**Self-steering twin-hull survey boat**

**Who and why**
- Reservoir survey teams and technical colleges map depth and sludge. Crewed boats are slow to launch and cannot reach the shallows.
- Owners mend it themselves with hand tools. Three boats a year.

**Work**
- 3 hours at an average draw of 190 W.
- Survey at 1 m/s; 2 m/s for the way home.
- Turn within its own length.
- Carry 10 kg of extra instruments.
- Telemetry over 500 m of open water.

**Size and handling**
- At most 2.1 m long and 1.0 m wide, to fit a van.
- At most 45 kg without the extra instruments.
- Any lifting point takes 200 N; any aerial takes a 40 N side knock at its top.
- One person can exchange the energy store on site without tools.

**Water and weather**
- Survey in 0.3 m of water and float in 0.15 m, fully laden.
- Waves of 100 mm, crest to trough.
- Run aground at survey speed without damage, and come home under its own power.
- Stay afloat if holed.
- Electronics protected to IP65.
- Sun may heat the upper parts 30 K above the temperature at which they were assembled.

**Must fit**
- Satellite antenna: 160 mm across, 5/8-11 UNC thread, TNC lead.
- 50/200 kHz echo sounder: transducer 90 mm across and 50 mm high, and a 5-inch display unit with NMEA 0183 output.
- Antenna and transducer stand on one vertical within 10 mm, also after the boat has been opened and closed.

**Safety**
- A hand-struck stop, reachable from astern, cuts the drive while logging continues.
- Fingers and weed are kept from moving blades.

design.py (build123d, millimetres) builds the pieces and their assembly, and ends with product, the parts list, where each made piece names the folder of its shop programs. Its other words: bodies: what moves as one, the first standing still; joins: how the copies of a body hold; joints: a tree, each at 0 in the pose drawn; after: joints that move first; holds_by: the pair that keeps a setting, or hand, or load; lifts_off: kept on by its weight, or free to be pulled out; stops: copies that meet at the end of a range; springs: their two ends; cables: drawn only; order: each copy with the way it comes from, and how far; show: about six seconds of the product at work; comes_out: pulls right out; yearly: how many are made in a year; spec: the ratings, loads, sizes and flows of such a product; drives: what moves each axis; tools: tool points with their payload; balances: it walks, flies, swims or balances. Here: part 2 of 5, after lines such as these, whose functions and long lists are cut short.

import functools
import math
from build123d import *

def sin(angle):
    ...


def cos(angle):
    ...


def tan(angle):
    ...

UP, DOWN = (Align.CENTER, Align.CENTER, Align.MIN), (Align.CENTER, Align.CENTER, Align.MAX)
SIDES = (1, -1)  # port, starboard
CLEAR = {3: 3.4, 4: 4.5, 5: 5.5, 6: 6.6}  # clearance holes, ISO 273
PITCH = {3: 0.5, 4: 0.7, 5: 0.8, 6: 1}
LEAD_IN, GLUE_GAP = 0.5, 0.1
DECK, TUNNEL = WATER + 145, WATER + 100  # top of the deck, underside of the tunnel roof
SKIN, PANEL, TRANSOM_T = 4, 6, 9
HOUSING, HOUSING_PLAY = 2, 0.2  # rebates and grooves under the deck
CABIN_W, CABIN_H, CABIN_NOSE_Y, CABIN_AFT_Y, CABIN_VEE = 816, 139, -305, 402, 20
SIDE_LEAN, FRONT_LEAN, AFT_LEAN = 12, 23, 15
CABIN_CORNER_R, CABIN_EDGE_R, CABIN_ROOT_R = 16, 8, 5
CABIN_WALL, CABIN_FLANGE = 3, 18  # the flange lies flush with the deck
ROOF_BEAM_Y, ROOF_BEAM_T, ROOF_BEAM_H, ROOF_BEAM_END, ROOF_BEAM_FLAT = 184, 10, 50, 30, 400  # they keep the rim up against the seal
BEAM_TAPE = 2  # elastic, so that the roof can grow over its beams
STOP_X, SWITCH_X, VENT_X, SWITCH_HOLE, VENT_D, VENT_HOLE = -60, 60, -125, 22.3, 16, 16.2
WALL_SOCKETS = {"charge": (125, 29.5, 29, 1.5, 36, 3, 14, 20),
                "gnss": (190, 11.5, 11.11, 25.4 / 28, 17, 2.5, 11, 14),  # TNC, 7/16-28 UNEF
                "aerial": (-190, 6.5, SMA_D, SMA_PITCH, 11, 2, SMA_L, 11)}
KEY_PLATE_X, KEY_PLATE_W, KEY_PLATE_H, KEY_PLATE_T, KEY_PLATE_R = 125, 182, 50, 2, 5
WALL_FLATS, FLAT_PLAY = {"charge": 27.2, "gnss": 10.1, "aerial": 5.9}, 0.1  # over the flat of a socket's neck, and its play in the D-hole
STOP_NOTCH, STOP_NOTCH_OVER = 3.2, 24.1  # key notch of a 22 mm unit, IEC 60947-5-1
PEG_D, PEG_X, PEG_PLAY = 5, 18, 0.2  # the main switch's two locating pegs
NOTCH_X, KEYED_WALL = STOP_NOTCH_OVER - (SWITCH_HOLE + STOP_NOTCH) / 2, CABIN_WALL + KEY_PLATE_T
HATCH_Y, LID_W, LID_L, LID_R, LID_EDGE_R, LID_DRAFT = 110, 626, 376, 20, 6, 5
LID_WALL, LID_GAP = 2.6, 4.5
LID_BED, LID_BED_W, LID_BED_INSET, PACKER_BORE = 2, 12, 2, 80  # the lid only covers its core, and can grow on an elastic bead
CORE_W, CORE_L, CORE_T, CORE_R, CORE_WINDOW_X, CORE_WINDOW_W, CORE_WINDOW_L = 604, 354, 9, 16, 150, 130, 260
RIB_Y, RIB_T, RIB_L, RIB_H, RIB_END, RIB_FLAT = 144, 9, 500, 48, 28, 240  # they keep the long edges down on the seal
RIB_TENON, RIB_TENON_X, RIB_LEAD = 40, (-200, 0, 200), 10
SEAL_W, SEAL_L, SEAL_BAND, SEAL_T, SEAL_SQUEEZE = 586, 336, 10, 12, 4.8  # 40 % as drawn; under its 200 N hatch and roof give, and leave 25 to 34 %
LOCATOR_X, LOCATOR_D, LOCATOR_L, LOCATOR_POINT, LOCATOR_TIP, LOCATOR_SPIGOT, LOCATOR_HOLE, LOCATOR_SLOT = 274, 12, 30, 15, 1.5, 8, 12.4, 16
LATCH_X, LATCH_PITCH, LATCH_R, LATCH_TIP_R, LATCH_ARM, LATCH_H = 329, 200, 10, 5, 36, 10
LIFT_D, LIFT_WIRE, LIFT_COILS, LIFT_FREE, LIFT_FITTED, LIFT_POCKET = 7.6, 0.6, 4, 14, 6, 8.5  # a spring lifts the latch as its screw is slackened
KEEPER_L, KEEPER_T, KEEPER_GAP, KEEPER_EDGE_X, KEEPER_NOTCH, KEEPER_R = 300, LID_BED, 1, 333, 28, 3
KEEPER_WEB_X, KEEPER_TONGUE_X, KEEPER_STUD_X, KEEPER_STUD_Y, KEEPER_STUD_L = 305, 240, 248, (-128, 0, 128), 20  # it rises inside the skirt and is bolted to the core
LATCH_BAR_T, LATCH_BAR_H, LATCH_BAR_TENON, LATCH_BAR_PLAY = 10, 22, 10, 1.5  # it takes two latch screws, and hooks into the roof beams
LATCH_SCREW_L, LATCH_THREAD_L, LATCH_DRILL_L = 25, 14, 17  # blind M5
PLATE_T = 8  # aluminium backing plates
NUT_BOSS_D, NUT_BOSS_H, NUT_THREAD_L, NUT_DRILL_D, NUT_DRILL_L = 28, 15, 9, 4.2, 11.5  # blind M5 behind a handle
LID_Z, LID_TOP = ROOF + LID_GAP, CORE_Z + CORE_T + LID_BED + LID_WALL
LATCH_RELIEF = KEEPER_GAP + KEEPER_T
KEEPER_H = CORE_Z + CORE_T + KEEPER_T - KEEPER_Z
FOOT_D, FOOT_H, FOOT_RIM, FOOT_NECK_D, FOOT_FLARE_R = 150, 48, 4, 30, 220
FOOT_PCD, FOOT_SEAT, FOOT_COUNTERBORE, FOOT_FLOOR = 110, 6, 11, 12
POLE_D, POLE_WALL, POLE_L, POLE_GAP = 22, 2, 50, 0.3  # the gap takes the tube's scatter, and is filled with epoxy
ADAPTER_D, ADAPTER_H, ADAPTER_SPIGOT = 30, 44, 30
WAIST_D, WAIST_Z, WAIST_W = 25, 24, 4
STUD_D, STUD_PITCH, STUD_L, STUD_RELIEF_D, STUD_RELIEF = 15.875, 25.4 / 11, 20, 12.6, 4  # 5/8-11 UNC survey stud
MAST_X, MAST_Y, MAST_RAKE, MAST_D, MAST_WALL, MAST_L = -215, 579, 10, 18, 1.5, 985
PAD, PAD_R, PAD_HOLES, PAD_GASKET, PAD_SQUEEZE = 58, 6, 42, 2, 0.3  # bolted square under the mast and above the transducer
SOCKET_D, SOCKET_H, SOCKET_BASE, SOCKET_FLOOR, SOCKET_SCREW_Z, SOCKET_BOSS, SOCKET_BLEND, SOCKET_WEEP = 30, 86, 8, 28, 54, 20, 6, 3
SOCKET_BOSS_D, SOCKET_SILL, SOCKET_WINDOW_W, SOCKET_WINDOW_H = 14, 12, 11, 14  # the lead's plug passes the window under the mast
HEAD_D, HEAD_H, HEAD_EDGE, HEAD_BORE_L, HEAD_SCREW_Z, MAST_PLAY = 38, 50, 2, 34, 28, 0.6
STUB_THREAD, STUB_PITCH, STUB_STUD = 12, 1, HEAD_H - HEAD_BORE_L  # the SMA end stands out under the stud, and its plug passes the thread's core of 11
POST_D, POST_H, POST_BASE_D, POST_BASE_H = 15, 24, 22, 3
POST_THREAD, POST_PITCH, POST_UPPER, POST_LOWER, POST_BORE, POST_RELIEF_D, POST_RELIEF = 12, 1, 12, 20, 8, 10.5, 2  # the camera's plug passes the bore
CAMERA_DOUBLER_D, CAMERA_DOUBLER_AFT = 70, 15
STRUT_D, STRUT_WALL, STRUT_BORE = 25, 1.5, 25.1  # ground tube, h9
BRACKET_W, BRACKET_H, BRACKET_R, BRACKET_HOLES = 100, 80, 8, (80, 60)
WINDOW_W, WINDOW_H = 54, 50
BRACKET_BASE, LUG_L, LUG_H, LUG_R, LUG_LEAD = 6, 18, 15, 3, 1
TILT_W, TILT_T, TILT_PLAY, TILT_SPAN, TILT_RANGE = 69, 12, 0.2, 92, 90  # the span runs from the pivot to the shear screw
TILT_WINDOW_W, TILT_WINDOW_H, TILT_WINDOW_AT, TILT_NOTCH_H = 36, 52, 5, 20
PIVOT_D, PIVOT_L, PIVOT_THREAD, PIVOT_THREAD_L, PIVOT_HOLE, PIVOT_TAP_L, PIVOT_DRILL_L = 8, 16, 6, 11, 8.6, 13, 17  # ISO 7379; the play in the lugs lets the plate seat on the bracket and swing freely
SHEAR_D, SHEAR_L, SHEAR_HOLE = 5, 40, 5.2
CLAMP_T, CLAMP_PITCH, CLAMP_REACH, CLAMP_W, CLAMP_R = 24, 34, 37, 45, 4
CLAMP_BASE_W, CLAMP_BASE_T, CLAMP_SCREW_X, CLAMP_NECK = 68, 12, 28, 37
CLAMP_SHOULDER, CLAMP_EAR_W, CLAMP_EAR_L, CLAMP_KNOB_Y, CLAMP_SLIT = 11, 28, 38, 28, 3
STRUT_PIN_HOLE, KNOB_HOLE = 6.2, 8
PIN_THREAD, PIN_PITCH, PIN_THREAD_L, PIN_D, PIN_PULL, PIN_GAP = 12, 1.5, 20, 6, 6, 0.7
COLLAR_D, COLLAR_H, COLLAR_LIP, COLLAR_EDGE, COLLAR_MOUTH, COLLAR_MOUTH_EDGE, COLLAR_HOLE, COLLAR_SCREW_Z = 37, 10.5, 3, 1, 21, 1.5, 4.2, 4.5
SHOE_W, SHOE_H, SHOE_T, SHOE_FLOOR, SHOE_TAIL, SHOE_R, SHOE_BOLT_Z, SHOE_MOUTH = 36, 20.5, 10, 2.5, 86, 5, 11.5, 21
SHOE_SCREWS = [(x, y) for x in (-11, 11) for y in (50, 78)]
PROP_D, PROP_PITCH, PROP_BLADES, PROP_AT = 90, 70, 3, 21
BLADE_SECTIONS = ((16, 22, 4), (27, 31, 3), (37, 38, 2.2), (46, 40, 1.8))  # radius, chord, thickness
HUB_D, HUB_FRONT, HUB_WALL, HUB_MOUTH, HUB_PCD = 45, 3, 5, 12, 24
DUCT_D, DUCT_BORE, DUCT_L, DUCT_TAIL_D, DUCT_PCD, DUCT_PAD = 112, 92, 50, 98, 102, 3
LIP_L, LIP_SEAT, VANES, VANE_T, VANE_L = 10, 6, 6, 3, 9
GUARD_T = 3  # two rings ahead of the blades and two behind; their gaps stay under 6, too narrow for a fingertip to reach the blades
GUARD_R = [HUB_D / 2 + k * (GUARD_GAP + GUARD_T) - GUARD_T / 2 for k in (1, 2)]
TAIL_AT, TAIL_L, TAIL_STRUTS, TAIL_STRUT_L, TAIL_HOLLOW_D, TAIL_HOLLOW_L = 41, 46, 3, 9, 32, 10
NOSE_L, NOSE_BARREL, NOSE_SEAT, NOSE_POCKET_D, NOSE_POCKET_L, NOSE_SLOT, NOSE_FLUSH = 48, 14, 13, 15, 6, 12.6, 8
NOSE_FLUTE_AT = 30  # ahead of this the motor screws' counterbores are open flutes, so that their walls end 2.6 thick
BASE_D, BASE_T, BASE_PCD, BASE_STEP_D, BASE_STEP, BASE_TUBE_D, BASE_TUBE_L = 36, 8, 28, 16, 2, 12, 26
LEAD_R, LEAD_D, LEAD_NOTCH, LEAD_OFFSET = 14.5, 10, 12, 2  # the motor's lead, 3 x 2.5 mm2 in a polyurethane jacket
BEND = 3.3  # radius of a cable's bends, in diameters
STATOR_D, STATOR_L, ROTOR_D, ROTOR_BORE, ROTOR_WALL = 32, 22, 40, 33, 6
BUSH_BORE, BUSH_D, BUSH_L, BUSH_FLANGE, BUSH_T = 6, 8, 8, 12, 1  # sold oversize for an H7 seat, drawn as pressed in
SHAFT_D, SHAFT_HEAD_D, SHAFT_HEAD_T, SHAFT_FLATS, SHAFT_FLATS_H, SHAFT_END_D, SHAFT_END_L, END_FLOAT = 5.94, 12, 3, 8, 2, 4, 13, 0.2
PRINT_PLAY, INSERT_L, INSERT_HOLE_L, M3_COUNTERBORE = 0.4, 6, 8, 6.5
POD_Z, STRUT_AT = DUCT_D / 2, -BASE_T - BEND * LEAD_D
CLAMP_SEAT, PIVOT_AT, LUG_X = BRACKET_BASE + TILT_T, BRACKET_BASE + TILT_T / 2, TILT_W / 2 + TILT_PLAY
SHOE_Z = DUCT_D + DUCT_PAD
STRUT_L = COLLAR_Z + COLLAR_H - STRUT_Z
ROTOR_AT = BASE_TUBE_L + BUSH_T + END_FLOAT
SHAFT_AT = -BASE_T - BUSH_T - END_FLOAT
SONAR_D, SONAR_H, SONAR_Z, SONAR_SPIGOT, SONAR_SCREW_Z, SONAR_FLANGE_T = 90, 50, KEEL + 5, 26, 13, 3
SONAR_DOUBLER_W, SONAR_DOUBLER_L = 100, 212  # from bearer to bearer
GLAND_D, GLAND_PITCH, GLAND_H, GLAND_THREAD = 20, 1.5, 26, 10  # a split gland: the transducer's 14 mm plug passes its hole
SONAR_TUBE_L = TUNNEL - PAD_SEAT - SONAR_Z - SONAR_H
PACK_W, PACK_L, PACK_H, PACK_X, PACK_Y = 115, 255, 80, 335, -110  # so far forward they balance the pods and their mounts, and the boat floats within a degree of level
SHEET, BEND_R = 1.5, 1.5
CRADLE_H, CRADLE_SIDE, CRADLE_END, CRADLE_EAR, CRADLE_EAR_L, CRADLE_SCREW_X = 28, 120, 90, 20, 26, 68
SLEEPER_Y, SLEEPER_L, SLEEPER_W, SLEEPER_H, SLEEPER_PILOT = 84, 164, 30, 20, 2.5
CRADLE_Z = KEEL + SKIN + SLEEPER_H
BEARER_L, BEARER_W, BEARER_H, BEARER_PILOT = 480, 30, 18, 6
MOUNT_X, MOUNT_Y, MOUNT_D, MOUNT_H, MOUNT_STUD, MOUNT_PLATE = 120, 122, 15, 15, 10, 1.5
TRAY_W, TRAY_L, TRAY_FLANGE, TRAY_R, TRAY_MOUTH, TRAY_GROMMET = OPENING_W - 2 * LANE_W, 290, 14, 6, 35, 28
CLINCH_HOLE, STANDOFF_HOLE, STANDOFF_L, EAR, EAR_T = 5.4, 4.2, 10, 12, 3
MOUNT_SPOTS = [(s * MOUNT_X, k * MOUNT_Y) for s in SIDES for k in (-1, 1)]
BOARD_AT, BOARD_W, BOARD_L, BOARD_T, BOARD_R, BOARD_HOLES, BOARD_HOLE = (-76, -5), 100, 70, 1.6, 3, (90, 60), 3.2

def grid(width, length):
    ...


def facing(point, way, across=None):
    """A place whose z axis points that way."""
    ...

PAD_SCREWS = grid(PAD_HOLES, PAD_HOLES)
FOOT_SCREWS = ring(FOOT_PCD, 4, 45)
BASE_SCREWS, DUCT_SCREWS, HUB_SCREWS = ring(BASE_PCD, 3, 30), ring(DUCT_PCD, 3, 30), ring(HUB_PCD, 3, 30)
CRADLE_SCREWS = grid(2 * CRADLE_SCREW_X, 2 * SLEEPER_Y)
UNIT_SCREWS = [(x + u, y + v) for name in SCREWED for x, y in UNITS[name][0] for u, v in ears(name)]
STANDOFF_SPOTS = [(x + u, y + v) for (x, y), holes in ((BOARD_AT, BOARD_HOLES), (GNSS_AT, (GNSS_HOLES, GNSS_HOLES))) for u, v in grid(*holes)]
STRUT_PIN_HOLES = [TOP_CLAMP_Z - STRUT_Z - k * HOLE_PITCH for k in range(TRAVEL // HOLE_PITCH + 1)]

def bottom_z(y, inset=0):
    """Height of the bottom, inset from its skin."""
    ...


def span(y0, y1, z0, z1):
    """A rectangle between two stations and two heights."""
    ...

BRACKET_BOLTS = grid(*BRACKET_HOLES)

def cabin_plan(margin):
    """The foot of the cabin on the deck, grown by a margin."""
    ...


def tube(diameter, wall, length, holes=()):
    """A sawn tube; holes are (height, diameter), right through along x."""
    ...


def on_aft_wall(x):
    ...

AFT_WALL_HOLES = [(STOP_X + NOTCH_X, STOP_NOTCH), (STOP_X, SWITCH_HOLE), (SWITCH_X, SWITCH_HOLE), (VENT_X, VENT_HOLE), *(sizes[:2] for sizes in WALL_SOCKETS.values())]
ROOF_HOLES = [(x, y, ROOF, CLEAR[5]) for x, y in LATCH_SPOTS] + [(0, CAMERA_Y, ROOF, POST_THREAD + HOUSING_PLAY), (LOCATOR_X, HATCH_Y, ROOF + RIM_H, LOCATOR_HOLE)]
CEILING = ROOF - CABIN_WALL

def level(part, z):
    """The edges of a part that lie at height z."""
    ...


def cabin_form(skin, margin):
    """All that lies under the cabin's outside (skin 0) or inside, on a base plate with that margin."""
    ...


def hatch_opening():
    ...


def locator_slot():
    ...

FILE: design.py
def make_cabin():
    with BuildPart() as cabin:
        add(cabin_form(0, 2 * CABIN_FLANGE))
        add(cabin_form(CABIN_WALL, 3 * CABIN_FLANGE), mode=Mode.SUBTRACT)
        extrude(cabin_plan(CABIN_FLANGE), LID_TOP, dir=(0, 0, 1), mode=Mode.INTERSECT)
        extrude(hatch_opening(), LID_TOP, dir=(0, 0, 1), mode=Mode.SUBTRACT)
        extrude(locator_slot(), LID_TOP, dir=(0, 0, 1), mode=Mode.SUBTRACT)
        for x, y, z, d in ROOF_HOLES:
            with Locations((x, y, z)):
                Hole(d / 2, 2 * CABIN_WALL)
        for x, d in AFT_WALL_HOLES:
            with Locations(on_aft_wall(x)):
                Hole(d / 2, 2 * CABIN_WALL)
    return cabin.part


def d_hole(name):
    """The cut-out of a socket, with the flat on top."""
    _, hole, d, *_ = WALL_SOCKETS[name]
    with BuildSketch() as cut_out:
        Circle(hole / 2)
        add(span(-hole, hole, WALL_FLATS[name] - d / 2 + FLAT_PLAY, hole), mode=Mode.SUBTRACT)
    return cut_out.sketch


def key_plate(middle, sockets, holes, notches=()):
    """Seen from inside the cabin; sockets, holes and notches have their x in the boat."""
    with BuildPart() as plate:
        with BuildSketch():
            RectangleRounded(KEY_PLATE_W, KEY_PLATE_H, KEY_PLATE_R)
            for name in sockets:
                with Locations((WALL_SOCKETS[name][0] - middle, 0)):
                    add(d_hole(name), mode=Mode.SUBTRACT)
            for x, d in holes:
                with Locations((x - middle, 0)):
                    Circle(d / 2, mode=Mode.SUBTRACT)
            for x in notches:
                with Locations((x - middle + NOTCH_X / 2, 0)):
                    SlotCenterToCenter(NOTCH_X, STOP_NOTCH, mode=Mode.SUBTRACT)
        extrude(amount=KEY_PLATE_T)
    return plate.part


def make_port_key_plate():
    return key_plate(KEY_PLATE_X, ["charge", "gnss"], [(SWITCH_X, SWITCH_HOLE), *[(SWITCH_X + s * PEG_X, PEG_D + PEG_PLAY) for s in SIDES]])


def make_starboard_key_plate():
    return key_plate(-KEY_PLATE_X, ["aerial"], [(STOP_X, SWITCH_HOLE), (VENT_X, VENT_HOLE)], [STOP_X])


ROOF_BEAM_Z, ROOF_BEAM_CORNER = CEILING - BEAM_TAPE, CABIN_EDGE_R - CABIN_WALL
ROOF_BEAM_HALF = CABIN_W / 2 - (ROOF_BEAM_Z - DECK) * tan(SIDE_LEAN) - CABIN_WALL / cos(SIDE_LEAN) - BEAM_TAPE


def make_roof_beam():
    """It reaches from wall to wall, less room for the cabin to shrink; the latch bars can slide across in its mortises."""
    half, corner = ROOF_BEAM_HALF, ROOF_BEAM_CORNER
    with BuildPart() as beam:
        with BuildSketch():
            Polygon((0, 0), (0, -ROOF_BEAM_H), (ROOF_BEAM_FLAT / 2, -ROOF_BEAM_H), (half + ROOF_BEAM_END * tan(SIDE_LEAN), -ROOF_BEAM_END),
                    (half + corner * tan(SIDE_LEAN), -corner), (half - corner, 0), align=None)
            with Locations((LATCH_X, BEAM_TAPE - LATCH_BAR_H + LATCH_BAR_TENON)):
                Rectangle(LATCH_BAR_T + 2 * LATCH_BAR_PLAY, LATCH_BAR_TENON + 2 * HOUSING_PLAY, align=(Align.CENTER, Align.MAX), mode=Mode.SUBTRACT)
            mirror(about=Plane.YZ)
        extrude(amount=ROOF_BEAM_T, dir=(0, 0, 1))
    return beam.part


def make_beam_tape():
    with BuildPart() as tape:
        Box(2 * (ROOF_BEAM_HALF - ROOF_BEAM_CORNER), ROOF_BEAM_T, BEAM_TAPE, align=UP)
    return tape.part


LATCH_BAR_HOLES = [(s * LATCH_PITCH / 2, 0, LATCH_BAR_T / 2) for s in SIDES]


def latch_bar_outline():
    end, shoulder, tenon = ROOF_BEAM_Y + ROOF_BEAM_T / 2, ROOF_BEAM_Y - ROOF_BEAM_T / 2 - LATCH_BAR_PLAY, LATCH_BAR_TENON - LATCH_BAR_H
    with BuildSketch() as outline:
        Polygon((0, 0), (0, -LATCH_BAR_H), (end, -LATCH_BAR_H), (end, tenon), (shoulder, tenon), (shoulder, 0), align=None)
        mirror(about=Plane.YZ)
        chamfer([v for v in outline.vertices() if abs(v.X) > shoulder + LEAD_IN], 2 * LEAD_IN)
    return outline.sketch


def make_latch_bar():
    """It takes the latches' pull past the roof to the beams; its threads are blind, so that no water passes the screws."""
    with BuildPart() as bar:
        extrude(latch_bar_outline(), LATCH_BAR_T, dir=(0, 0, 1))
        with Locations(*[facing(p, (0, 1, 0)) for p in LATCH_BAR_HOLES]):
            CounterBoreHole(NUT_DRILL_D / 2, 5 / 2, LATCH_THREAD_L, LATCH_DRILL_L)
    return bar.part


def make_camera_doubler():
    """It spreads a knock on the camera over the roof."""
    with BuildPart() as doubler:
        with Locations((0, CAMERA_DOUBLER_AFT)):
            Cylinder(CAMERA_DOUBLER_D / 2, PANEL, align=UP)
        Hole(POST_THREAD / 2 + HOUSING_PLAY)
    return doubler.part


def make_nut_boss():
    """Its thread is blind, so that no water passes its screw."""
    with BuildPart() as boss:
        Cylinder(NUT_BOSS_D / 2, NUT_BOSS_H, align=DOWN)
        CounterBoreHole(NUT_DRILL_D / 2, 5 / 2, NUT_THREAD_L, NUT_DRILL_L)
    return boss.part


def lid_form(skin, below=0):
    """All that lies under the lid's outside (skin 0) or inside, from below its edge."""
    grow = below * tan(LID_DRAFT) - skin / cos(LID_DRAFT)
    with BuildPart() as form:
        with BuildSketch(Plane.XY.offset(-below)):
            RectangleRounded(LID_W + 2 * grow, LID_L + 2 * grow, LID_R + grow)
        extrude(amount=LID_TOP - LID_Z - skin + below, taper=LID_DRAFT)
        fillet(form.edges().group_by(Axis.Z)[-1], LID_EDGE_R - skin)
    return form.part


def make_lid():
    with BuildPart() as lid:
        add(lid_form(0))
        add(lid_form(LID_WALL, 1), mode=Mode.SUBTRACT)
        with Locations(*FOOT_SCREWS):
            Hole(CLEAR[5] / 2)
    return lid.part


def make_lid_bed():
    """A closed bead between core and lid; the keepers and the packer set its thickness."""
    wide, long = 2 * (KEEPER_TONGUE_X - LID_BED_INSET), CORE_L - 2 * LID_BED_INSET
    with BuildPart() as bed:
        with BuildSketch():
            RectangleRounded(wide, long, CORE_R)
            RectangleRounded(wide - 2 * LID_BED_W, long - 2 * LID_BED_W, CORE_R - LID_BED_W, mode=Mode.SUBTRACT)
        extrude(amount=LID_BED)
    return bed.part


def make_foot_packer():
    """It fills the gap between lid and core under the pole's foot."""
    with BuildPart() as packer:
        Cylinder(FOOT_D / 2, LID_BED, align=UP)
        Hole(PACKER_BORE / 2)
        with Locations(*FOOT_SCREWS):
            Hole(CLEAR[5] / 2)
    return packer.part


KEEPER_STUDS = [(s * KEEPER_STUD_X, y) for s in SIDES for y in KEEPER_STUD_Y]
CORE_HOLES = [(x, y, CLEAR[5]) for x, y in FOOT_SCREWS] + [(x, y, CLEAR[4]) for x, y in KEEPER_STUDS] + [(s * LOCATOR_X, 0, LOCATOR_SPIGOT + GLUE_GAP) for s in SIDES]


def make_lid_core():
    with BuildPart() as core:
        with BuildSketch():
            RectangleRounded(CORE_W, CORE_L, CORE_R)
            with Locations(*[(s * CORE_WINDOW_X, 0) for s in SIDES]):
                RectangleRounded(CORE_WINDOW_W, CORE_WINDOW_L, CORE_R, mode=Mode.SUBTRACT)
            with Locations(*[(x, k * RIB_Y) for x in RIB_TENON_X for k in SIDES]):
                Rectangle(RIB_TENON + 2 * HOUSING_PLAY, RIB_T + HOUSING_PLAY, mode=Mode.SUBTRACT)
        extrude(amount=CORE_T)
        for x, y, d in CORE_HOLES:
            with Locations((x, y)):
                Hole(d / 2)
    return core.part


def make_lid_rib():
    with BuildPart() as rib:
        with BuildSketch():
            Polygon((0, 0), (0, -RIB_H), (RIB_FLAT / 2, -RIB_H), (RIB_L / 2 - RIB_LEAD, -RIB_END - RIB_LEAD), (RIB_L / 2, -RIB_END), (RIB_L / 2, 0), align=None)
            mirror(about=Plane.YZ)
            with Locations(*[(x, 0) for x in RIB_TENON_X]):
                Rectangle(RIB_TENON, CORE_T - LEAD_IN, align=(Align.CENTER, Align.MIN))
        extrude(amount=RIB_T, dir=(0, 0, 1))
    return rib.part


def make_hatch_seal():
    with BuildPart() as seal:
        with BuildSketch():
            RectangleRounded(SEAL_W, SEAL_L, SEAL_BAND + PANEL)
            RectangleRounded(SEAL_W - 2 * SEAL_BAND, SEAL_L - 2 * SEAL_BAND, PANEL, mode=Mode.SUBTRACT)
        extrude(amount=SEAL_T)
    return seal.part


LOCATOR_OUTSIDE = [(LOCATOR_TIP / 2, -LOCATOR_L), (LOCATOR_D / 2, LOCATOR_POINT - LOCATOR_L), (LOCATOR_D / 2, 0)]
LOCATOR_TOP = CORE_T - LEAD_IN


def make_locating_pin():
    return turned([(0, -LOCATOR_L), *LOCATOR_OUTSIDE, (LOCATOR_SPIGOT / 2, 0), (LOCATOR_SPIGOT / 2, LOCATOR_TOP), (0, LOCATOR_TOP)])


def keeper_plan(start):
    """The keeper from above, from x = start to the edge of its ledge, which is notched round the latches' hubs."""
    with BuildSketch() as plan:
        add(span(start, KEEPER_EDGE_X, -KEEPER_L / 2, KEEPER_L / 2))
        with Locations(*[(KEEPER_EDGE_X, s * LATCH_PITCH / 2) for s in SIDES]):
            SlotCenterToCenter(2 * (KEEPER_EDGE_X - LATCH_X), KEEPER_NOTCH, mode=Mode.SUBTRACT)
        fillet(plan.vertices().group_by(Axis.X)[-1], KEEPER_R)
        with Locations(*[(start + KEEPER_STUD_X - KEEPER_TONGUE_X, y) for y in KEEPER_STUD_Y]):
            Circle(4 / 2, mode=Mode.SUBTRACT)  # for M4 clinch studs
    return plan.sketch


def make_keeper():
    """A Z from rib to rib: its tongue lies on the core, and its ledge comes out under the skirt."""
    t, inside, outside = KEEPER_T, KEEPER_WEB_X, KEEPER_WEB_X + KEEPER_T
    with BuildSketch() as section:
        Polygon((inside, 0), (KEEPER_EDGE_X, 0), (KEEPER_EDGE_X, t), (outside, t), (outside, KEEPER_H), (KEEPER_TONGUE_X, KEEPER_H),
                (KEEPER_TONGUE_X, KEEPER_H - t), (inside, KEEPER_H - t), align=None)
        for corner, radius in (((outside, t), t), ((inside, 0), 2 * t), ((inside, KEEPER_H - t), t), ((outside, KEEPER_H), 2 * t)):
            fillet(section.vertices().sort_by_distance(corner)[0], radius)
    with BuildPart() as keeper:
        with BuildSketch(Plane.XZ):
            add(section.sketch)
        extrude(amount=KEEPER_L / 2, both=True)
        extrude(keeper_plan(KEEPER_TONGUE_X), KEEPER_H, dir=(0, 0, 1), mode=Mode.INTERSECT)
    return keeper.part


def latch_outline():
    lean = math.degrees(math.asin((LATCH_R - LATCH_TIP_R) / LATCH_ARM))
    a, b = (LATCH_R * cos(lean), -LATCH_R * sin(lean)), (LATCH_TIP_R * cos(lean), -LATCH_ARM - LATCH_TIP_R * sin(lean))
    with BuildSketch() as outline:
        with BuildLine():
            ThreePointArc(a, (0, LATCH_R), (-a[0], a[1]))
            Line((-a[0], a[1]), (-b[0], b[1]))
            ThreePointArc((-b[0], b[1]), (0, -LATCH_ARM - LATCH_TIP_R), b)
            Line(b, a)
        make_face()
    return outline.sketch


def make_latch():
    """It swings over the keeper, and its thumb screw draws it down onto the roof."""
    with BuildPart() as latch:
        extrude(latch_outline(), LATCH_H, dir=(0, 0, 1))
        with Locations((0, -LATCH_R - LATCH_ARM / 2)):
            Box(2 * LATCH_R, LATCH_ARM, LATCH_RELIEF, align=UP, mode=Mode.SUBTRACT)
        Hole(CLEAR[5] / 2)
        Cylinder(LIFT_POCKET / 2, LIFT_FITTED, align=UP, mode=Mode.SUBTRACT)
    return latch.part


def make_latch_spring():
    return tube(LIFT_D, LIFT_WIRE, LIFT_FITTED)


# ---------------------------------------------------------------- Pole, mast and camera


def make_pole_foot():
    bore = (POLE_D + POLE_GAP) / 2
    with BuildPart() as foot:
        with BuildSketch(Plane.XZ):
            with BuildLine():
                Polyline((FOOT_NECK_D / 2, FOOT_H), (bore + LEAD_IN, FOOT_H), (bore, FOOT_H - LEAD_IN), (bore, FOOT_FLOOR), (0, FOOT_FLOOR), (0, 0), (FOOT_D / 2, 0), (FOOT_D / 2, FOOT_RIM))
                RadiusArc((FOOT_D / 2, FOOT_RIM), (FOOT_NECK_D / 2, FOOT_H), FOOT_FLARE_R)
            make_face()
        revolve(axis=Axis.Z)
        with Locations(*[(x, y, FOOT_H) for x, y in FOOT_SCREWS]):
            CounterBoreHole(CLEAR[5] / 2, FOOT_COUNTERBORE / 2, FOOT_H - FOOT_SEAT)
    return foot.part


def make_pole():
    return tube(POLE_D, POLE_WALL, POLE_L)


def turned(outline):
    """A piece turned about z; its outline is (radius, z)."""
    with BuildPart() as part:
        with BuildSketch(Plane.XZ):
            Polygon(*outline, align=None)
        revolve(axis=Axis.Z)
    return part.part


SPIGOT_R = POLE_D / 2 - POLE_WALL - POLE_GAP / 2
ADAPTER_LOWER = [(SPIGOT_R - 1, -ADAPTER_SPIGOT), (SPIGOT_R, 1 - ADAPTER_SPIGOT), (SPIGOT_R, 0), (POLE_D / 2, 0), (ADAPTER_D / 2, (ADAPTER_D - POLE_D))]
ADAPTER_UPPER = [(STUD_D / 2 - 1.5, ADAPTER_H + STUD_L), (STUD_D / 2, ADAPTER_H + STUD_L - 1.5), (STUD_D / 2, ADAPTER_H + STUD_RELIEF), (STUD_RELIEF_D / 2, ADAPTER_H + STUD_RELIEF),
                 (STUD_RELIEF_D / 2, ADAPTER_H), (ADAPTER_D / 2 - LEAD_IN, ADAPTER_H), (ADAPTER_D / 2, ADAPTER_H - LEAD_IN)]


def make_antenna_adapter():
    waist = [(ADAPTER_D / 2, WAIST_Z), (WAIST_D / 2, WAIST_Z), (WAIST_D / 2, WAIST_Z + WAIST_W), (ADAPTER_D / 2, WAIST_Z + WAIST_W)]
    return turned([(0, -ADAPTER_SPIGOT), *ADAPTER_LOWER, *waist, *ADAPTER_UPPER[::-1], (0, ADAPTER_H + STUD_L)])


MAST_AXIS = Location((0, 0, 0), (-MAST_RAKE, 0, 0))
SOCKET_SCREW = MAST_AXIS * facing((SOCKET_BOSS, 0, SOCKET_SCREW_Z), (1, 0, 0))


def make_mast_socket():
    with BuildPart() as socket:
        with Locations(MAST_AXIS):
            Cylinder(SOCKET_D / 2, 2 * SOCKET_H)
        split(bisect_by=Plane.XY)
        with BuildSketch():
            RectangleRounded(PAD, PAD, PAD_R)
        extrude(amount=SOCKET_BASE)
        fillet(level(socket, SOCKET_BASE).filter_by(GeomType.ELLIPSE), SOCKET_BLEND)
        with Locations(SOCKET_SCREW):
            Cylinder(SOCKET_BOSS_D / 2, SOCKET_BOSS, align=DOWN)
            Cylinder(3, SOCKET_BOSS, align=DOWN, mode=Mode.SUBTRACT)  # for an M5 insert
        with Locations(MAST_AXIS):
            with Locations((0, 0, SOCKET_SILL)):
                Cylinder(MAST_D / 2 - MAST_WALL, SOCKET_H, align=UP, mode=Mode.SUBTRACT)
                Box(SOCKET_WINDOW_W, SOCKET_D, SOCKET_WINDOW_H, align=(Align.CENTER, Align.MAX, Align.MIN), mode=Mode.SUBTRACT)
            with Locations((0, 0, SOCKET_FLOOR)):
                Cylinder((MAST_D + MAST_PLAY) / 2, SOCKET_H, align=UP, mode=Mode.SUBTRACT)
        chamfer(socket.faces().filter_by(GeomType.PLANE).sort_by(Axis.Z)[-1].edges(), 2 * LEAD_IN)
        with Locations(MAST_AXIS * facing((0, 0, SOCKET_SILL + SOCKET_WEEP / 4), (0, 1, 0))):  # rain runs out here
            Cylinder(SOCKET_WEEP / 2, SOCKET_D, align=UP, mode=Mode.SUBTRACT)
        with Locations(*PAD_SCREWS):
            Hole(CLEAR[5] / 2, 2 * SOCKET_BASE)
    return socket.part


def make_mast():
    return tube(MAST_D, MAST_WALL, MAST_L)


def make_mast_head():
    bore, edge = (MAST_D + MAST_PLAY) / 2, HEAD_EDGE
    with BuildPart() as head:
        add(turned([(bore + LEAD_IN, 0), (HEAD_D / 2 - edge, 0), (HEAD_D / 2, edge), (HEAD_D / 2, HEAD_H - edge), (HEAD_D / 2 - edge, HEAD_H),
                    (STUB_THREAD / 2, HEAD_H), (STUB_THREAD / 2, HEAD_BORE_L), (bore, HEAD_BORE_L), (bore, LEAD_IN)]))
        with Locations(facing((0, 0, HEAD_SCREW_Z), (-1, 0, 0))):
            Cylinder(5 / 2, HEAD_D, align=UP, mode=Mode.SUBTRACT)  # M5
    return head.part


def post_thread(z, way, length):
    """A thread with its relief, from the tip to the shoulder at z."""
    r, relief = POST_THREAD / 2, POST_RELIEF_D / 2
    return [(r - 0.7, z + way * length), (r, z + way * (length - 0.7)), (r, z + way * POST_RELIEF), (relief, z + way * POST_RELIEF), (relief, z)]


POST_TOP = post_thread(POST_H, 1, POST_UPPER) + [(POST_D / 2, POST_H), (POST_D / 2, POST_BASE_H + 2), (POST_BASE_D / 2, POST_BASE_H)]
POST_BOTTOM = post_thread(0, -1, POST_LOWER) + [(POST_BASE_D / 2, 0)]


def make_camera_post():
    return turned([(POST_BORE / 2, -POST_LOWER), *POST_BOTTOM, *POST_TOP[::-1], (POST_BORE / 2, POST_H + POST_UPPER)])


def pad(thickness, middle, holes):
    """The bolted square, with a hole in its middle."""
    with BuildPart() as plate:
        with BuildSketch():
            RectangleRounded(PAD, PAD, PAD_R)
        extrude(amount=thickness)
        Hole(middle / 2)
        with Locations(*PAD_SCREWS):
            Hole(holes / 2)
    return plate.part


def make_backing_pad():
    return pad(PLATE_T, GLAND_D, 5)  # M20 x 1.5 and M5


def make_pad_gasket():
    return pad(PAD_GASKET, GLAND_D + 1, CLEAR[5])


def make_sonar_flange():
    return pad(SONAR_FLANGE_T, STRUT_D + HOUSING_PLAY, CLEAR[5])


def make_sonar_doubler():
    """It takes a knock on the transducer to the bearers."""
    with BuildPart() as doubler:
        with BuildSketch():
            RectangleRounded(SONAR_DOUBLER_W, SONAR_DOUBLER_L, PAD_R)
        extrude(amount=SKIN)
        Hole(GLAND_D / 2 + LEAD_IN)
        with Locations(*PAD_SCREWS):
            Hole(CLEAR[5] / 2)
    return doubler.part


def make_sonar_stem():
    return tube(STRUT_D, STRUT_WALL, SONAR_TUBE_L, [(SONAR_SCREW_Z, CLEAR[4])])


# ---------------------------------------------------------------- Height slides

CLAMP_SCREWS = grid(2 * CLAMP_SCREW_X, CLAMP_PITCH)


def make_transom_backing():
    with BuildPart() as plate:
        with BuildSketch():
            RectangleRounded(BRACKET_W, BRACKET_H, BRACKET_R)
            RectangleRounded(WINDOW_W, WINDOW_H, BRACKET_R, mode=Mode.SUBTRACT)
        extrude(amount=PLATE_T)
        with Locations(*BRACKET_BOLTS):
            Hole(6 / 2)  # M6
    return plate.part


def bracket_plan():
    with BuildSketch() as plan:
        RectangleRounded(BRACKET_W, TILT_SPAN + LUG_L, LUG_R)
        RectangleRounded(WINDOW_W, WINDOW_H, BRACKET_R, mode=Mode.SUBTRACT)
    return plan.sketch


def make_transom_bracket():
    """A base with a lug at each corner; the lower two take the pod's side loads."""
    with BuildPart() as bracket:
        extrude(bracket_plan(), BRACKET_BASE + LUG_H, dir=(0, 0, 1))
        with Locations((0, 0, BRACKET_BASE)):
            Box(2 * LUG_X, TILT_SPAN + LUG_L, LUG_H, align=UP, mode=Mode.SUBTRACT)
            Box(BRACKET_W, TILT_SPAN - LUG_L, LUG_H, align=UP, mode=Mode.SUBTRACT)
        chamfer(level(bracket, BRACKET_BASE + LUG_H).filter_by(lambda e: abs(e.center().X) < LUG_X + TILT_PLAY), LUG_LEAD)
        with Locations(*BRACKET_BOLTS):
            Hole(CLEAR[6] / 2)
        with Locations(facing((0, TILT_SPAN / 2, PIVOT_AT), (1, 0, 0))):
            Hole(PIVOT_HOLE / 2)
        with Locations(facing((-BRACKET_W / 2, -TILT_SPAN / 2, PIVOT_AT), (-1, 0, 0))):
            Hole(SHEAR_HOLE / 2, BRACKET_W / 2)
    return bracket.part


TILT_TOP, TILT_FOOT = (TILT_SPAN + TILT_T) / 2, -(TILT_SPAN + LUG_L) / 2


def tilt_plan():
    with BuildSketch() as plan:
        add(span(-TILT_W / 2, TILT_W / 2, TILT_FOOT, TILT_TOP))
        with Locations((0, TILT_WINDOW_AT)):
            RectangleRounded(TILT_WINDOW_W, TILT_WINDOW_H, BRACKET_R, mode=Mode.SUBTRACT)
        with Locations((0, TILT_FOOT)):
            RectangleRounded(TILT_WINDOW_W, 2 * TILT_NOTCH_H, BRACKET_R, mode=Mode.SUBTRACT)
    return plan.sketch


def make_tilt_plate():
    """Its top is rounded about the pivot, and meets the bracket after a quarter turn. The shear screw's tip stands out in the notch, where its stub is turned out."""
    with BuildPart() as plate:
        extrude(tilt_plan(), TILT_T, dir=(0, 0, 1))
        fillet(level(plate, 0).sort_by(Axis.Y)[-1], TILT_T / 2)
        with Locations(*CLAMP_SCREWS):
            Hole(5 / 2)  # M5
        with Locations(*[facing((s * TILT_W / 2, TILT_SPAN / 2, TILT_T / 2), (s, 0, 0)) for s in SIDES]):
            CounterBoreHole((PIVOT_THREAD - PITCH[PIVOT_THREAD]) / 2, PIVOT_THREAD / 2, PIVOT_TAP_L, PIVOT_DRILL_L)
        with Locations(facing((-TILT_W / 2, -TILT_SPAN / 2, TILT_T / 2), (-1, 0, 0))):
            Hole(SHEAR_D / 2, TILT_W / 2)
    return plate.part


def clamp_outline():
    with BuildSketch() as outline:
        base = CLAMP_BASE_T - CLAMP_REACH
        Polygon((0, -CLAMP_REACH), (CLAMP_BASE_W / 2, -CLAMP_REACH), (CLAMP_BASE_W / 2, base), (CLAMP_NECK / 2, base), (CLAMP_W / 2, -CLAMP_SHOULDER), (CLAMP_W / 2, CLAMP_SHOULDER),
                (CLAMP_EAR_W / 2, CLAMP_SHOULDER + (CLAMP_W - CLAMP_EAR_W) / 2), (CLAMP_EAR_W / 2, CLAMP_EAR_L), (0, CLAMP_EAR_L), align=None)
        mirror(about=Plane.YZ)
        fillet([v for v in outline.vertices() if v.Y > base + 1 and abs(v.X) > 1], CLAMP_R)
        fillet([v for v in outline.vertices() if abs(v.Y - base) < 0.01 and abs(v.X) < CLAMP_SCREW_X], CLAMP_R - 0.8)
    return outline.sketch

def make_clamp():
    with BuildPart() as clamp:
        extrude(clamp_outline(), CLAMP_T / 2, dir=(0, 0, 1), both=True)
        Hole(STRUT_BORE / 2)
        chamfer(clamp.edges().filter_by(GeomType.CIRCLE).filter_by(lambda e: e.is_closed), LEAD_IN)
        with Locations((0, CLAMP_EAR_L / 2)):
            Box(CLAMP_SLIT, CLAMP_EAR_L, CLAMP_T, mode=Mode.SUBTRACT)
        with Locations(facing((0, CLAMP_KNOB_Y, 0), (1, 0, 0))):
            Hole(KNOB_HOLE / 2)
        with Locations(facing((CLAMP_W / 2, 0, 0), (1, 0, 0))):
            Hole(PIN_THREAD / 2, CLAMP_W / 2)  # M12 x 1.5
        with Locations(*[facing((s * CLAMP_SCREW_X, -CLAMP_REACH, 0), (0, 1, 0)) for s in SIDES]):
            Hole(CLEAR[5] / 2, 2 * CLAMP_BASE_T)
    return clamp.part


STRUT_HOLES = [(SHOE_BOLT_Z - SHOE_FLOOR, COLLAR_HOLE), (STRUT_L - COLLAR_H + COLLAR_SCREW_Z, COLLAR_HOLE)]  # short screws from both sides leave the bore to the lead


def make_strut():
    with BuildPart() as strut:
        add(tube(STRUT_D, STRUT_WALL, STRUT_L, STRUT_HOLES))
        with Locations(*[facing((STRUT_D / 2, 0, z), (1, 0, 0)) for z in STRUT_PIN_HOLES]):
            Hole(STRUT_PIN_HOLE / 2, STRUT_D / 2)
    return strut.part


def make_collar():
    bore, top = STRUT_BORE / 2, COLLAR_H + COLLAR_LIP
    with BuildPart() as collar:
        add(turned([(bore + LEAD_IN, 0), (COLLAR_D / 2 - LEAD_IN, 0), (COLLAR_D / 2, LEAD_IN), (COLLAR_D / 2, top - COLLAR_EDGE), (COLLAR_D / 2 - COLLAR_EDGE, top),
                    (COLLAR_MOUTH / 2 + COLLAR_MOUTH_EDGE, top), (COLLAR_MOUTH / 2, top - COLLAR_MOUTH_EDGE), (COLLAR_MOUTH / 2, COLLAR_H), (bore, COLLAR_H), (bore, LEAD_IN)]))
        with Locations(facing((0, 0, COLLAR_SCREW_Z), (1, 0, 0))):
            Hole(4 / 2)  # M4
    return collar.part


def shoe_outline():
    with BuildSketch() as outline:
        with Locations((0, (SHOE_TAIL - SHOE_W / 2) / 2)):
            RectangleRounded(SHOE_W, SHOE_TAIL + SHOE_W / 2, SHOE_R)
    return outline.sketch


def make_pod_foot():
    with BuildPart() as shoe:
        extrude(shoe_outline(), SHOE_H, dir=(0, 0, 1))
        with Locations((0, (SHOE_W + SHOE_TAIL) / 2, SHOE_T)):
            Box(SHOE_W, SHOE_TAIL, SHOE_H, align=UP, mode=Mode.SUBTRACT)
        with Locations((0, 0, SHOE_H)):
            CounterBoreHole(SHOE_MOUTH / 2, STRUT_BORE / 2, SHOE_H - SHOE_FLOOR)
        chamfer(level(shoe, SHOE_H).filter_by(lambda e: e.is_closed), LEAD_IN)
        with Locations(*SHOE_SCREWS):
            Hole(CLEAR[4] / 2)
        with Locations(facing((0, 0, SHOE_BOLT_Z), (1, 0, 0))):
            Hole(4 / 2)  # M4
    return shoe.part


# ---------------------------------------------------------------- Pods: z runs aft along the shaft, y up

DUCT_INSERTS = [facing((x, SHOE_Z - POD_Z, y + STRUT_AT), (0, 1, 0)) for x, y in SHOE_SCREWS]


def guard_rings(z):
    with BuildPart() as guard:
        with BuildSketch(Plane.XZ):
            with Locations(*[(r, z) for r in GUARD_R]):
                SlotOverall(VANE_L - 2, GUARD_T, rotation=90)
        revolve(axis=Axis.Z)
    return guard.part


def make_duct():
    """The nozzle, with its pad, three struts, two guard rings and the tail cone."""
    bore, outer, hub = DUCT_BORE / 2, DUCT_D / 2, HUB_D / 2
    with BuildPart() as duct:
        with BuildSketch(Plane.XZ):
            with BuildLine():
                Polyline((bore, DUCT_L), (bore, 0), (outer, 0), (outer, INSERT_HOLE_L))
                TangentArc((outer, INSERT_HOLE_L), (DUCT_TAIL_D / 2, DUCT_L), tangent=(0, 1))
                Line((DUCT_TAIL_D / 2, DUCT_L), (bore, DUCT_L))
            make_face()
            with BuildLine():
                Polyline((0, TAIL_AT + TAIL_L), (0, TAIL_AT), (hub, TAIL_AT), (hub, DUCT_L))
                TangentArc((hub, DUCT_L), (0, TAIL_AT + TAIL_L), tangent=(0, 1))
            make_face()
        revolve(axis=Axis.Z)
        with BuildSketch(Plane.YZ.offset(-SHOE_W / 2)):
            add(span(bore - 2, SHOE_Z - POD_Z, 0, SHOE_TAIL + STRUT_AT))
        extrude(amount=SHOE_W)
        with BuildSketch():
            Circle(bore)
            Circle(hub + 1, mode=Mode.SUBTRACT)
        extrude(amount=DUCT_L, mode=Mode.SUBTRACT)
        for k in range(TAIL_STRUTS):
            with BuildSketch(Plane.XZ.rotated((0, 0, 360 * k / TAIL_STRUTS)).offset(hub - 2)):
                with Locations((0, TAIL_AT + TAIL_STRUT_L / 2)):
                    SlotOverall(TAIL_STRUT_L - 1, VANE_T, rotation=90)
            extrude(amount=bore - hub + 3)
        add(guard_rings(TAIL_AT + TAIL_STRUT_L / 2))
        with Locations((0, 0, TAIL_AT)):
            Cylinder(TAIL_HOLLOW_D / 2, TAIL_HOLLOW_L, align=UP, mode=Mode.SUBTRACT)
        with Locations(*DUCT_SCREWS):
            Cylinder(2, INSERT_HOLE_L, align=UP, mode=Mode.SUBTRACT)  # for M3 inserts
        with Locations(*DUCT_INSERTS):
            Cylinder(2.5, INSERT_HOLE_L, align=DOWN, mode=Mode.SUBTRACT)  # for M4 inserts
    return duct.part


def make_pod_nose():
    """It carries the motor; its vanes and inner rings are the guard, and its outer ring is the lip of the duct."""
    bore, outer, hub = DUCT_BORE / 2, DUCT_D / 2, HUB_D / 2
    with BuildPart() as nose:
        with BuildSketch(Plane.XZ):
            with BuildLine():
                Polyline((0, -NOSE_L), (0, 0), (hub, 0), (hub, -NOSE_BARREL))
                EllipticalCenterArc((0, -NOSE_BARREL), hub, NOSE_L - NOSE_BARREL, start_angle=270, arc_size=90)
            make_face()
            with Locations(((bore + outer) / 2, 0)):
                Rectangle(outer - bore, LIP_L - (outer - bore) / 2, align=(Align.CENTER, Align.MAX))
            with Locations(((bore + outer) / 2, (outer - bore) / 2 - LIP_L)):
                Circle((outer - bore) / 2)
        revolve(axis=Axis.Z)
        for k in range(VANES):
            with BuildSketch(Plane.YZ.rotated((0, 0, 360 * k / VANES)).offset(hub - 2)):
                with Locations((0, -VANE_L / 2)):
                    SlotOverall(VANE_L - 1, VANE_T, rotation=90)
            extrude(amount=(bore + outer) / 2 - hub + 2)
        add(guard_rings(-VANE_L / 2))
        Cylinder((BASE_D + PRINT_PLAY) / 2, BASE_T, align=DOWN, mode=Mode.SUBTRACT)
        chamfer(level(nose, 0).filter_by(GeomType.CIRCLE).sort_by(SortBy.RADIUS)[0], LEAD_IN)
        Cylinder(NOSE_POCKET_D / 2, BASE_T + NOSE_POCKET_L, align=DOWN, mode=Mode.SUBTRACT)
        with BuildSketch(Plane.YZ):  # the way of the motor's lead
            with Locations((LEAD_R + BEND * LEAD_D, -BASE_T)):
                Circle(BEND * LEAD_D + NOSE_SLOT / 2)
            add(span(LEAD_R - NOSE_SLOT / 2, hub, -BASE_T, 0))
            add(span(0, hub + 1, -NOSE_L, 0), mode=Mode.INTERSECT)
        extrude(amount=NOSE_SLOT / 2, both=True, mode=Mode.SUBTRACT)
        with Locations((0, 0, -BASE_T)):  # water reaches the front bush from there
            Box(NOSE_FLUSH, LEAD_R, NOSE_POCKET_L, align=(Align.CENTER, Align.MIN, Align.MAX), mode=Mode.SUBTRACT)
        for spots, seat in ((BASE_SCREWS, NOSE_SEAT), (DUCT_SCREWS, LIP_SEAT)):
            with Locations(*[facing((x, y, -NOSE_L), (0, 0, -1)) for x, y in spots]):
                CounterBoreHole(CLEAR[3] / 2, M3_COUNTERBORE / 2, NOSE_L - seat)
        with BuildSketch(Plane.XY.offset(-NOSE_FLUTE_AT)):
            with Locations(*[facing((x, y, 0), (0, 0, 1), (x, y, 0)) for x, y in BASE_SCREWS]):
                Rectangle(hub - BASE_PCD / 2, M3_COUNTERBORE, align=(Align.MIN, Align.CENTER))
        extrude(amount=NOSE_FLUTE_AT - NOSE_L, mode=Mode.SUBTRACT)
    return nose.part


def propeller(hand):
    back = ROTOR_AT + ROTOR_WALL
    with BuildPart() as blade:
        for radius, chord, thickness in BLADE_SECTIONS:
            with BuildSketch(Plane.YZ.offset(radius)):
                with Locations((0, PROP_AT)):
                    SlotOverall(chord, thickness, rotation=math.degrees(math.atan(PROP_PITCH / (2 * math.pi * radius))))
        loft()
        Cylinder(PROP_D / 2, 2 * DUCT_L, mode=Mode.INTERSECT)
    with BuildPart() as screw:
        with Locations((0, 0, HUB_FRONT)):
            Cylinder(HUB_D / 2, back + HUB_WALL - HUB_FRONT, align=UP)
        with PolarLocations(0, PROP_BLADES):
            add(blade.part)
        Cylinder((ROTOR_D + PRINT_PLAY) / 2, back, align=UP, mode=Mode.SUBTRACT)
        chamfer(level(screw, HUB_FRONT).sort_by(SortBy.RADIUS)[0], LEAD_IN)
        Hole(HUB_MOUTH / 2)
        with Locations(*HUB_SCREWS):
            Hole(CLEAR[3] / 2)
        if hand < 0:
            mirror(about=Plane.YZ, mode=Mode.REPLACE)
    return screw.part


def make_port_propeller():
    return propeller(-1)


def make_starboard_propeller():
    return propeller(1)


BASE_OUTSIDE = [(BASE_TUBE_D / 2 - LEAD_IN, BASE_TUBE_L), (BASE_TUBE_D / 2, BASE_TUBE_L - LEAD_IN), (BASE_TUBE_D / 2, BASE_STEP), (BASE_STEP_D / 2, BASE_STEP),
                (BASE_STEP_D / 2, 0), (BASE_D / 2, 0), (BASE_D / 2, LEAD_IN - BASE_T), (BASE_D / 2 - LEAD_IN, -BASE_T)]
BUSH_LEAD_IN = 0.3


def make_motor_base():
    bore = BUSH_D / 2  # H7
    with BuildPart() as base:
        add(turned([*BASE_OUTSIDE, (bore + BUSH_LEAD_IN, -BASE_T), (bore, BUSH_LEAD_IN - BASE_T), (bore, BASE_TUBE_L - BUSH_LEAD_IN), (bore + BUSH_LEAD_IN, BASE_TUBE_L)]))
        with Locations(*BASE_SCREWS):
            Hole(3 / 2)  # M3
        with BuildSketch():  # the stator's lead is laid in from the side
            with Locations((0, BASE_D / 2)):
                SlotCenterToCenter(BASE_D - 2 * LEAD_R, LEAD_NOTCH, rotation=90)
        extrude(amount=-BASE_T, mode=Mode.SUBTRACT)
    return base.part


SHAFT_TIP = ROTOR_AT + SHAFT_END_L
SHAFT_OUTSIDE = [(SHAFT_END_D / 2 - LEAD_IN, SHAFT_TIP), (SHAFT_END_D / 2, SHAFT_TIP - LEAD_IN), (SHAFT_END_D / 2, ROTOR_AT), (SHAFT_D / 2, ROTOR_AT),
                 (SHAFT_D / 2, SHAFT_AT), (SHAFT_HEAD_D / 2, SHAFT_AT), (SHAFT_HEAD_D / 2, SHAFT_AT - SHAFT_HEAD_T)]


def make_shaft():
    """Its head takes the thrust astern and the rotor the thrust ahead; the torque goes straight from rotor to propeller."""
    with BuildPart() as shaft:
        add(turned([(0, SHAFT_TIP), *SHAFT_OUTSIDE, (0, SHAFT_AT - SHAFT_HEAD_T)]))
        with Locations(*[(s * SHAFT_FLATS, 0, SHAFT_AT - SHAFT_HEAD_T + SHAFT_FLATS_H) for s in SIDES]):  # spanner flats
            Box(SHAFT_FLATS, SHAFT_HEAD_D, SHAFT_HEAD_T, align=DOWN, mode=Mode.SUBTRACT)
    return shaft.part


# ---------------------------------------------------------------- Trays and board


def flange_section(half, height):
    """A bent-up edge whose outside lies at half, with the bend that joins it to the base."""
    heel = BEND_R + SHEET
    with BuildSketch() as section:
        with Locations((half - heel, heel)):
            Circle(heel)
            Circle(BEND_R, mode=Mode.SUBTRACT)
        add(span(half - heel, half, 0, heel), mode=Mode.INTERSECT)
        add(span(half - SHEET, half, heel, height))
        mirror(about=Plane.YZ)
    return section.sketch


CRADLE_W, CRADLE_L = PACK_W + 2 * (BEND_R + SHEET), PACK_L + 2 * (BEND_R + SHEET)


def pack_tray_base():
    with BuildSketch() as base:
        Rectangle(PACK_W, PACK_L)
        with Locations(*[(0, s * SLEEPER_Y) for s in SIDES]):
            RectangleRounded(PACK_W + 2 * CRADLE_EAR, CRADLE_EAR_L, TRAY_R)
        with Locations(*CRADLE_SCREWS):
            Circle(2, mode=Mode.SUBTRACT)
    return base.sketch


def make_pack_tray():
    with BuildPart() as tray:
        extrude(pack_tray_base(), SHEET, dir=(0, 0, 1))
        for plane, size, width in ((Plane.XZ, CRADLE_W, CRADLE_SIDE), (Plane.YZ, CRADLE_L, CRADLE_END)):
            with BuildSketch(plane):
                add(flange_section(size / 2, CRADLE_H))
            extrude(amount=width / 2, both=True)
    return tray.part


def sleeper_section(y):
    """From the pack's tray down to the bottom, at station y."""
    half = SLEEPER_W / 2
    return [(-half, 0), *[(k * half, bottom_z(y + k * half, SKIN) - CRADLE_Z) for k in (-1, 1)], (half, 0)]


FORE_SLEEPER, AFT_SLEEPER = sleeper_section(PACK_Y - SLEEPER_Y), sleeper_section(PACK_Y + SLEEPER_Y)


def sleeper(section):
    with BuildPart() as batten:
        with BuildSketch(Plane.YZ):
            Polygon(*section, align=None)
        extrude(amount=SLEEPER_L / 2, both=True)
        with Locations(*[(s * CRADLE_SCREW_X, 0) for s in SIDES]):
            Hole(SLEEPER_PILOT / 2)
    return batten.part


def make_fore_sleeper():
    return sleeper(FORE_SLEEPER)


def make_aft_sleeper():
    return sleeper(AFT_SLEEPER)


def make_bearer():
    with BuildPart() as bearer:
        Box(BEARER_L, BEARER_W, BEARER_H, align=DOWN)
        with Locations(*[(s * MOUNT_X, 0) for s in SIDES]):
            Hole(BEARER_PILOT / 2)
    return bearer.part


TRAY_SLOTS = [(-50, 92), (50, 92), (36, 0)]  # for the harness ties


def tray_base():
    with BuildSketch() as base:
        Rectangle(TRAY_W, TRAY_L - 2 * (BEND_R + SHEET))
        Circle(TRAY_MOUTH / 2, mode=Mode.SUBTRACT)
        for spots, d in ((MOUNT_SPOTS, CLEAR[4]), (UNIT_SCREWS, CLINCH_HOLE), (STANDOFF_SPOTS, STANDOFF_HOLE)):
            with Locations(*spots):
                Circle(d / 2, mode=Mode.SUBTRACT)
        with Locations(*TRAY_SLOTS):
            SlotOverall(TRAY_MOUTH, TRAY_R, rotation=90, mode=Mode.SUBTRACT)
    return base.sketch


def make_equipment_tray():
    with BuildPart() as tray:
        extrude(tray_base(), SHEET, dir=(0, 0, 1))
        with BuildSketch(Plane.YZ):
            add(flange_section(TRAY_L / 2, TRAY_FLANGE))
        extrude(amount=TRAY_W / 2, both=True)
    return tray.part


def make_interface_board():
    with BuildPart() as board:
        with BuildSketch():
            RectangleRounded(BOARD_W, BOARD_L, BOARD_R)
        extrude(amount=BOARD_T)
        with Locations(*grid(*BOARD_HOLES)):
            Hole(BOARD_HOLE / 2)
    return board.part


# ---------------------------------------------------------------- Standard parts

CAP_HEADS = {3: (5.5, 2.5), 4: (7, 3), 5: (8.5, 4), 6: (10, 5)}  # ISO 4762: head, key
BUTTON_HEADS = {3: (5.7, 1.65, 2), 4: (7.6, 2.2, 2.5)}  # ISO 7380: head, height, key
WASHERS = {4: (4.3, 9, 0.8), 5: (5.3, 10, 1), 6: (6.4, 12, 1.6), 12: (13, 24, 2.5)}  # ISO 7089: bore, outside, thickness


def with_key(outline, top, key, depth):
    """A turned screw with a hexagon socket in its top."""
    with BuildPart() as screw:
        add(turned(outline))
        with BuildSketch(Plane.XY.offset(top)):
            RegularPolygon(key / 2, 6, major_radius=False)
        extrude(amount=-depth, mode=Mode.SUBTRACT)
    return screw.part


def shank(d, length):
    return [(0, -length), (0.4 * d, -length), (d / 2, 0.1 * d - length), (d / 2, 0)]


def make_cap_screw(d, length):
    head, key = CAP_HEADS[d]
    return with_key([*shank(d, length), (head / 2, 0), (head / 2, 0.9 * d), (0.45 * head, d), (0, d)], d, key, 0.55 * d)


def make_button_screw(d, length):
    head, high, key = BUTTON_HEADS[d]
    return with_key([*shank(d, length), (head / 2, 0), (head / 2, 0.2 * high), (0.38 * head, 0.7 * high), (0.22 * head, high), (0, high)], high, key, 0.6 * high)


def make_wood_screw(d, length):
    return with_key([(0, -length), (0.1 * d, -length), (d / 2, 1.2 * d - length), (d / 2, -d / 2), (d, 0), (0, 0)], 0, 0.6 * d, d / 2)


def make_tapping_screw(d, length):
    return with_key([(0, -length), (0.1 * d, -length), (d / 2, 0.8 * d - length), (d / 2, 0), (0.94 * d, 0), (0.94 * d, d / 2), (0.64 * d, 0.8 * d), (0, 0.8 * d)], 0.8 * d, 0.6 * d, d / 2)


def make_nut(d, flats, height, collar=0):
    with BuildPart() as nut:
        with BuildSketch():
            RegularPolygon(flats / 2, 6, major_radius=False)
        extrude(amount=height)
        if collar:  # the nylon insert
            Cylinder(0.47 * flats, height + collar, align=UP)
        Hole(d / 2)
    return nut.part


def sleeve(bore, outside, low, high):
    return turned([(bore / 2, low), (outside / 2, low), (outside / 2, high), (bore / 2, high)])


def make_washer(d):
    bore, outside, thickness = WASHERS[d]
    return sleeve(bore, outside, 0, thickness)


def make_large_washer():
    bore, outside, thickness = WASHERS[5]
    return sleeve(bore, 1.5 * outside, 0, thickness)  # ISO 7093


def make_insert(d, length):
    return sleeve(d, d + 1, -length, 0)


HEADED_L, HEADED_D, HEADED_T = 12, 11, 1.3


def make_headed_insert():
    return turned([(3, -HEADED_L), (KNOB_HOLE / 2, -HEADED_L), (KNOB_HOLE / 2, 0), (HEADED_D / 2, 0), (HEADED_D / 2, HEADED_T), (3, HEADED_T)])


def make_wood_insert():
    return turned([(2, -10), (2.9, -10), (4, -9), (4, 0), (2, 0)])


def make_clinch_nut():
    return turned([(2, -0.9), (CLINCH_HOLE / 2, -0.9), (CLINCH_HOLE / 2, 0), (3.95, 0), (3.95, 2), (2, 2)])


def make_standoff():
    return sleeve(3, STANDOFF_HOLE, 0, STANDOFF_L)


def make_clinch_stud():
    return turned([(r, -z) for r, z in shank(4, KEEPER_STUD_L)] + [(0, 0)])


def make_bush():
    low = BUSH_T - BUSH_L
    return turned([(BUSH_BORE / 2, low), (BUSH_D / 2 - BUSH_LEAD_IN, low), (BUSH_D / 2, low + LEAD_IN), (BUSH_D / 2, 0), (BUSH_FLANGE / 2, 0), (BUSH_FLANGE / 2, BUSH_T), (BUSH_BORE / 2, BUSH_T)])


PIVOT_HEAD, PIVOT_HEAD_H, PIVOT_KEY, PIVOT_KEY_L = 13, 5.5, 4, 3.3  # ISO 7379


def make_pivot_screw():
    top = PIVOT_L + PIVOT_HEAD_H
    return with_key([*shank(PIVOT_THREAD, PIVOT_THREAD_L), (PIVOT_D / 2, 0), (PIVOT_D / 2, PIVOT_L), (PIVOT_HEAD / 2, PIVOT_L), (PIVOT_HEAD / 2, top - LEAD_IN),
                     (PIVOT_HEAD / 2 - LEAD_IN, top), (0, top)], top, PIVOT_KEY, PIVOT_KEY_L)


THUMB_L, THUMB_HEAD, THUMB_DISC, THUMB_H, THUMB_COLLAR = 20, 20, 4, 11.5, 10  # DIN 464 M5


def make_thumb_screw(length):
    with BuildPart() as screw:
        add(turned([*shank(5, length), (THUMB_COLLAR / 2, 0), (THUMB_COLLAR / 2, THUMB_H - THUMB_DISC), (THUMB_HEAD / 2, THUMB_H - THUMB_DISC), (THUMB_HEAD / 2, THUMB_H), (0, THUMB_H)]))
        with Locations((0, 0, THUMB_H)), PolarLocations(THUMB_HEAD / 2, 24):
            Box(0.8, 0.8, THUMB_DISC, rotation=(0, 0, 45), align=DOWN, mode=Mode.SUBTRACT)
    return screw.part


KNOB_D, KNOB_H, KNOB_HUB, KNOB_HUB_H, KNOB_STUD, KNOB_CORE, KNOB_CORE_L = 32, 21, 12, 10, 30, 7, 13  # DIN 6336 M6


def make_star_knob():
    with BuildPart() as knob:
        with BuildSketch(Plane.XY.offset(KNOB_HUB_H)) as star:
            Circle(KNOB_D / 2)
            with PolarLocations(KNOB_D * 0.56, 7):
                Circle(KNOB_D * 0.15, mode=Mode.SUBTRACT)
            fillet(star.vertices(), KNOB_D * 0.06)
        extrude(amount=KNOB_H - KNOB_HUB_H)
        with Locations((0, 0, KNOB_H - KNOB_D * 0.9)):
            Sphere(KNOB_D * 0.9, mode=Mode.INTERSECT)
        Cylinder(KNOB_HUB / 2, KNOB_HUB_H, align=UP)
        Cylinder(KNOB_CORE / 2, KNOB_CORE_L, align=UP, mode=Mode.SUBTRACT)
    return knob.part


def make_star_knob_stud():
    return turned([*shank(6, KNOB_STUD), (KNOB_CORE / 2, 0), (KNOB_CORE / 2, KNOB_CORE_L), (0, KNOB_CORE_L)])


PIN_FLATS, PIN_HEX, PIN_KNOB_D, PIN_KNOB_H, PIN_NUT, PIN_NUT_H = 14, 7, 25, 24, 18, 6


def make_plunger_body():
    with BuildPart() as body:
        add(turned([*shank(PIN_THREAD, PIN_THREAD_L), (0, 0)]))
        add(make_nut(PIN_D, PIN_FLATS, PIN_HEX))
        Hole(PIN_D / 2 + 0.03)
    return body.part


def make_plunger_pin():
    low, r = PIN_HEX + 0.3, PIN_KNOB_D / 2
    with BuildPart() as pin:
        with BuildSketch(Plane.XZ):
            with BuildLine():
                neck = Spline((0.6 * r, low), (0.94 * r, low + 0.55 * PIN_KNOB_H), tangents=((-0.1, 1), (1, 0.9)))
                rim = ThreePointArc(neck @ 1, (r, low + 0.65 * PIN_KNOB_H), (0.93 * r, low + 0.76 * PIN_KNOB_H))
                crown = Spline(rim @ 1, (0, low + PIN_KNOB_H), tangents=((-0.6, 0.5), (-1, 0)))
                Polyline(crown @ 1, *shank(PIN_D, PIN_THREAD_L + PIN_PULL), (PIN_D / 2, low), neck @ 0)
            make_face()
        revolve(axis=Axis.Z)
    return pin.part
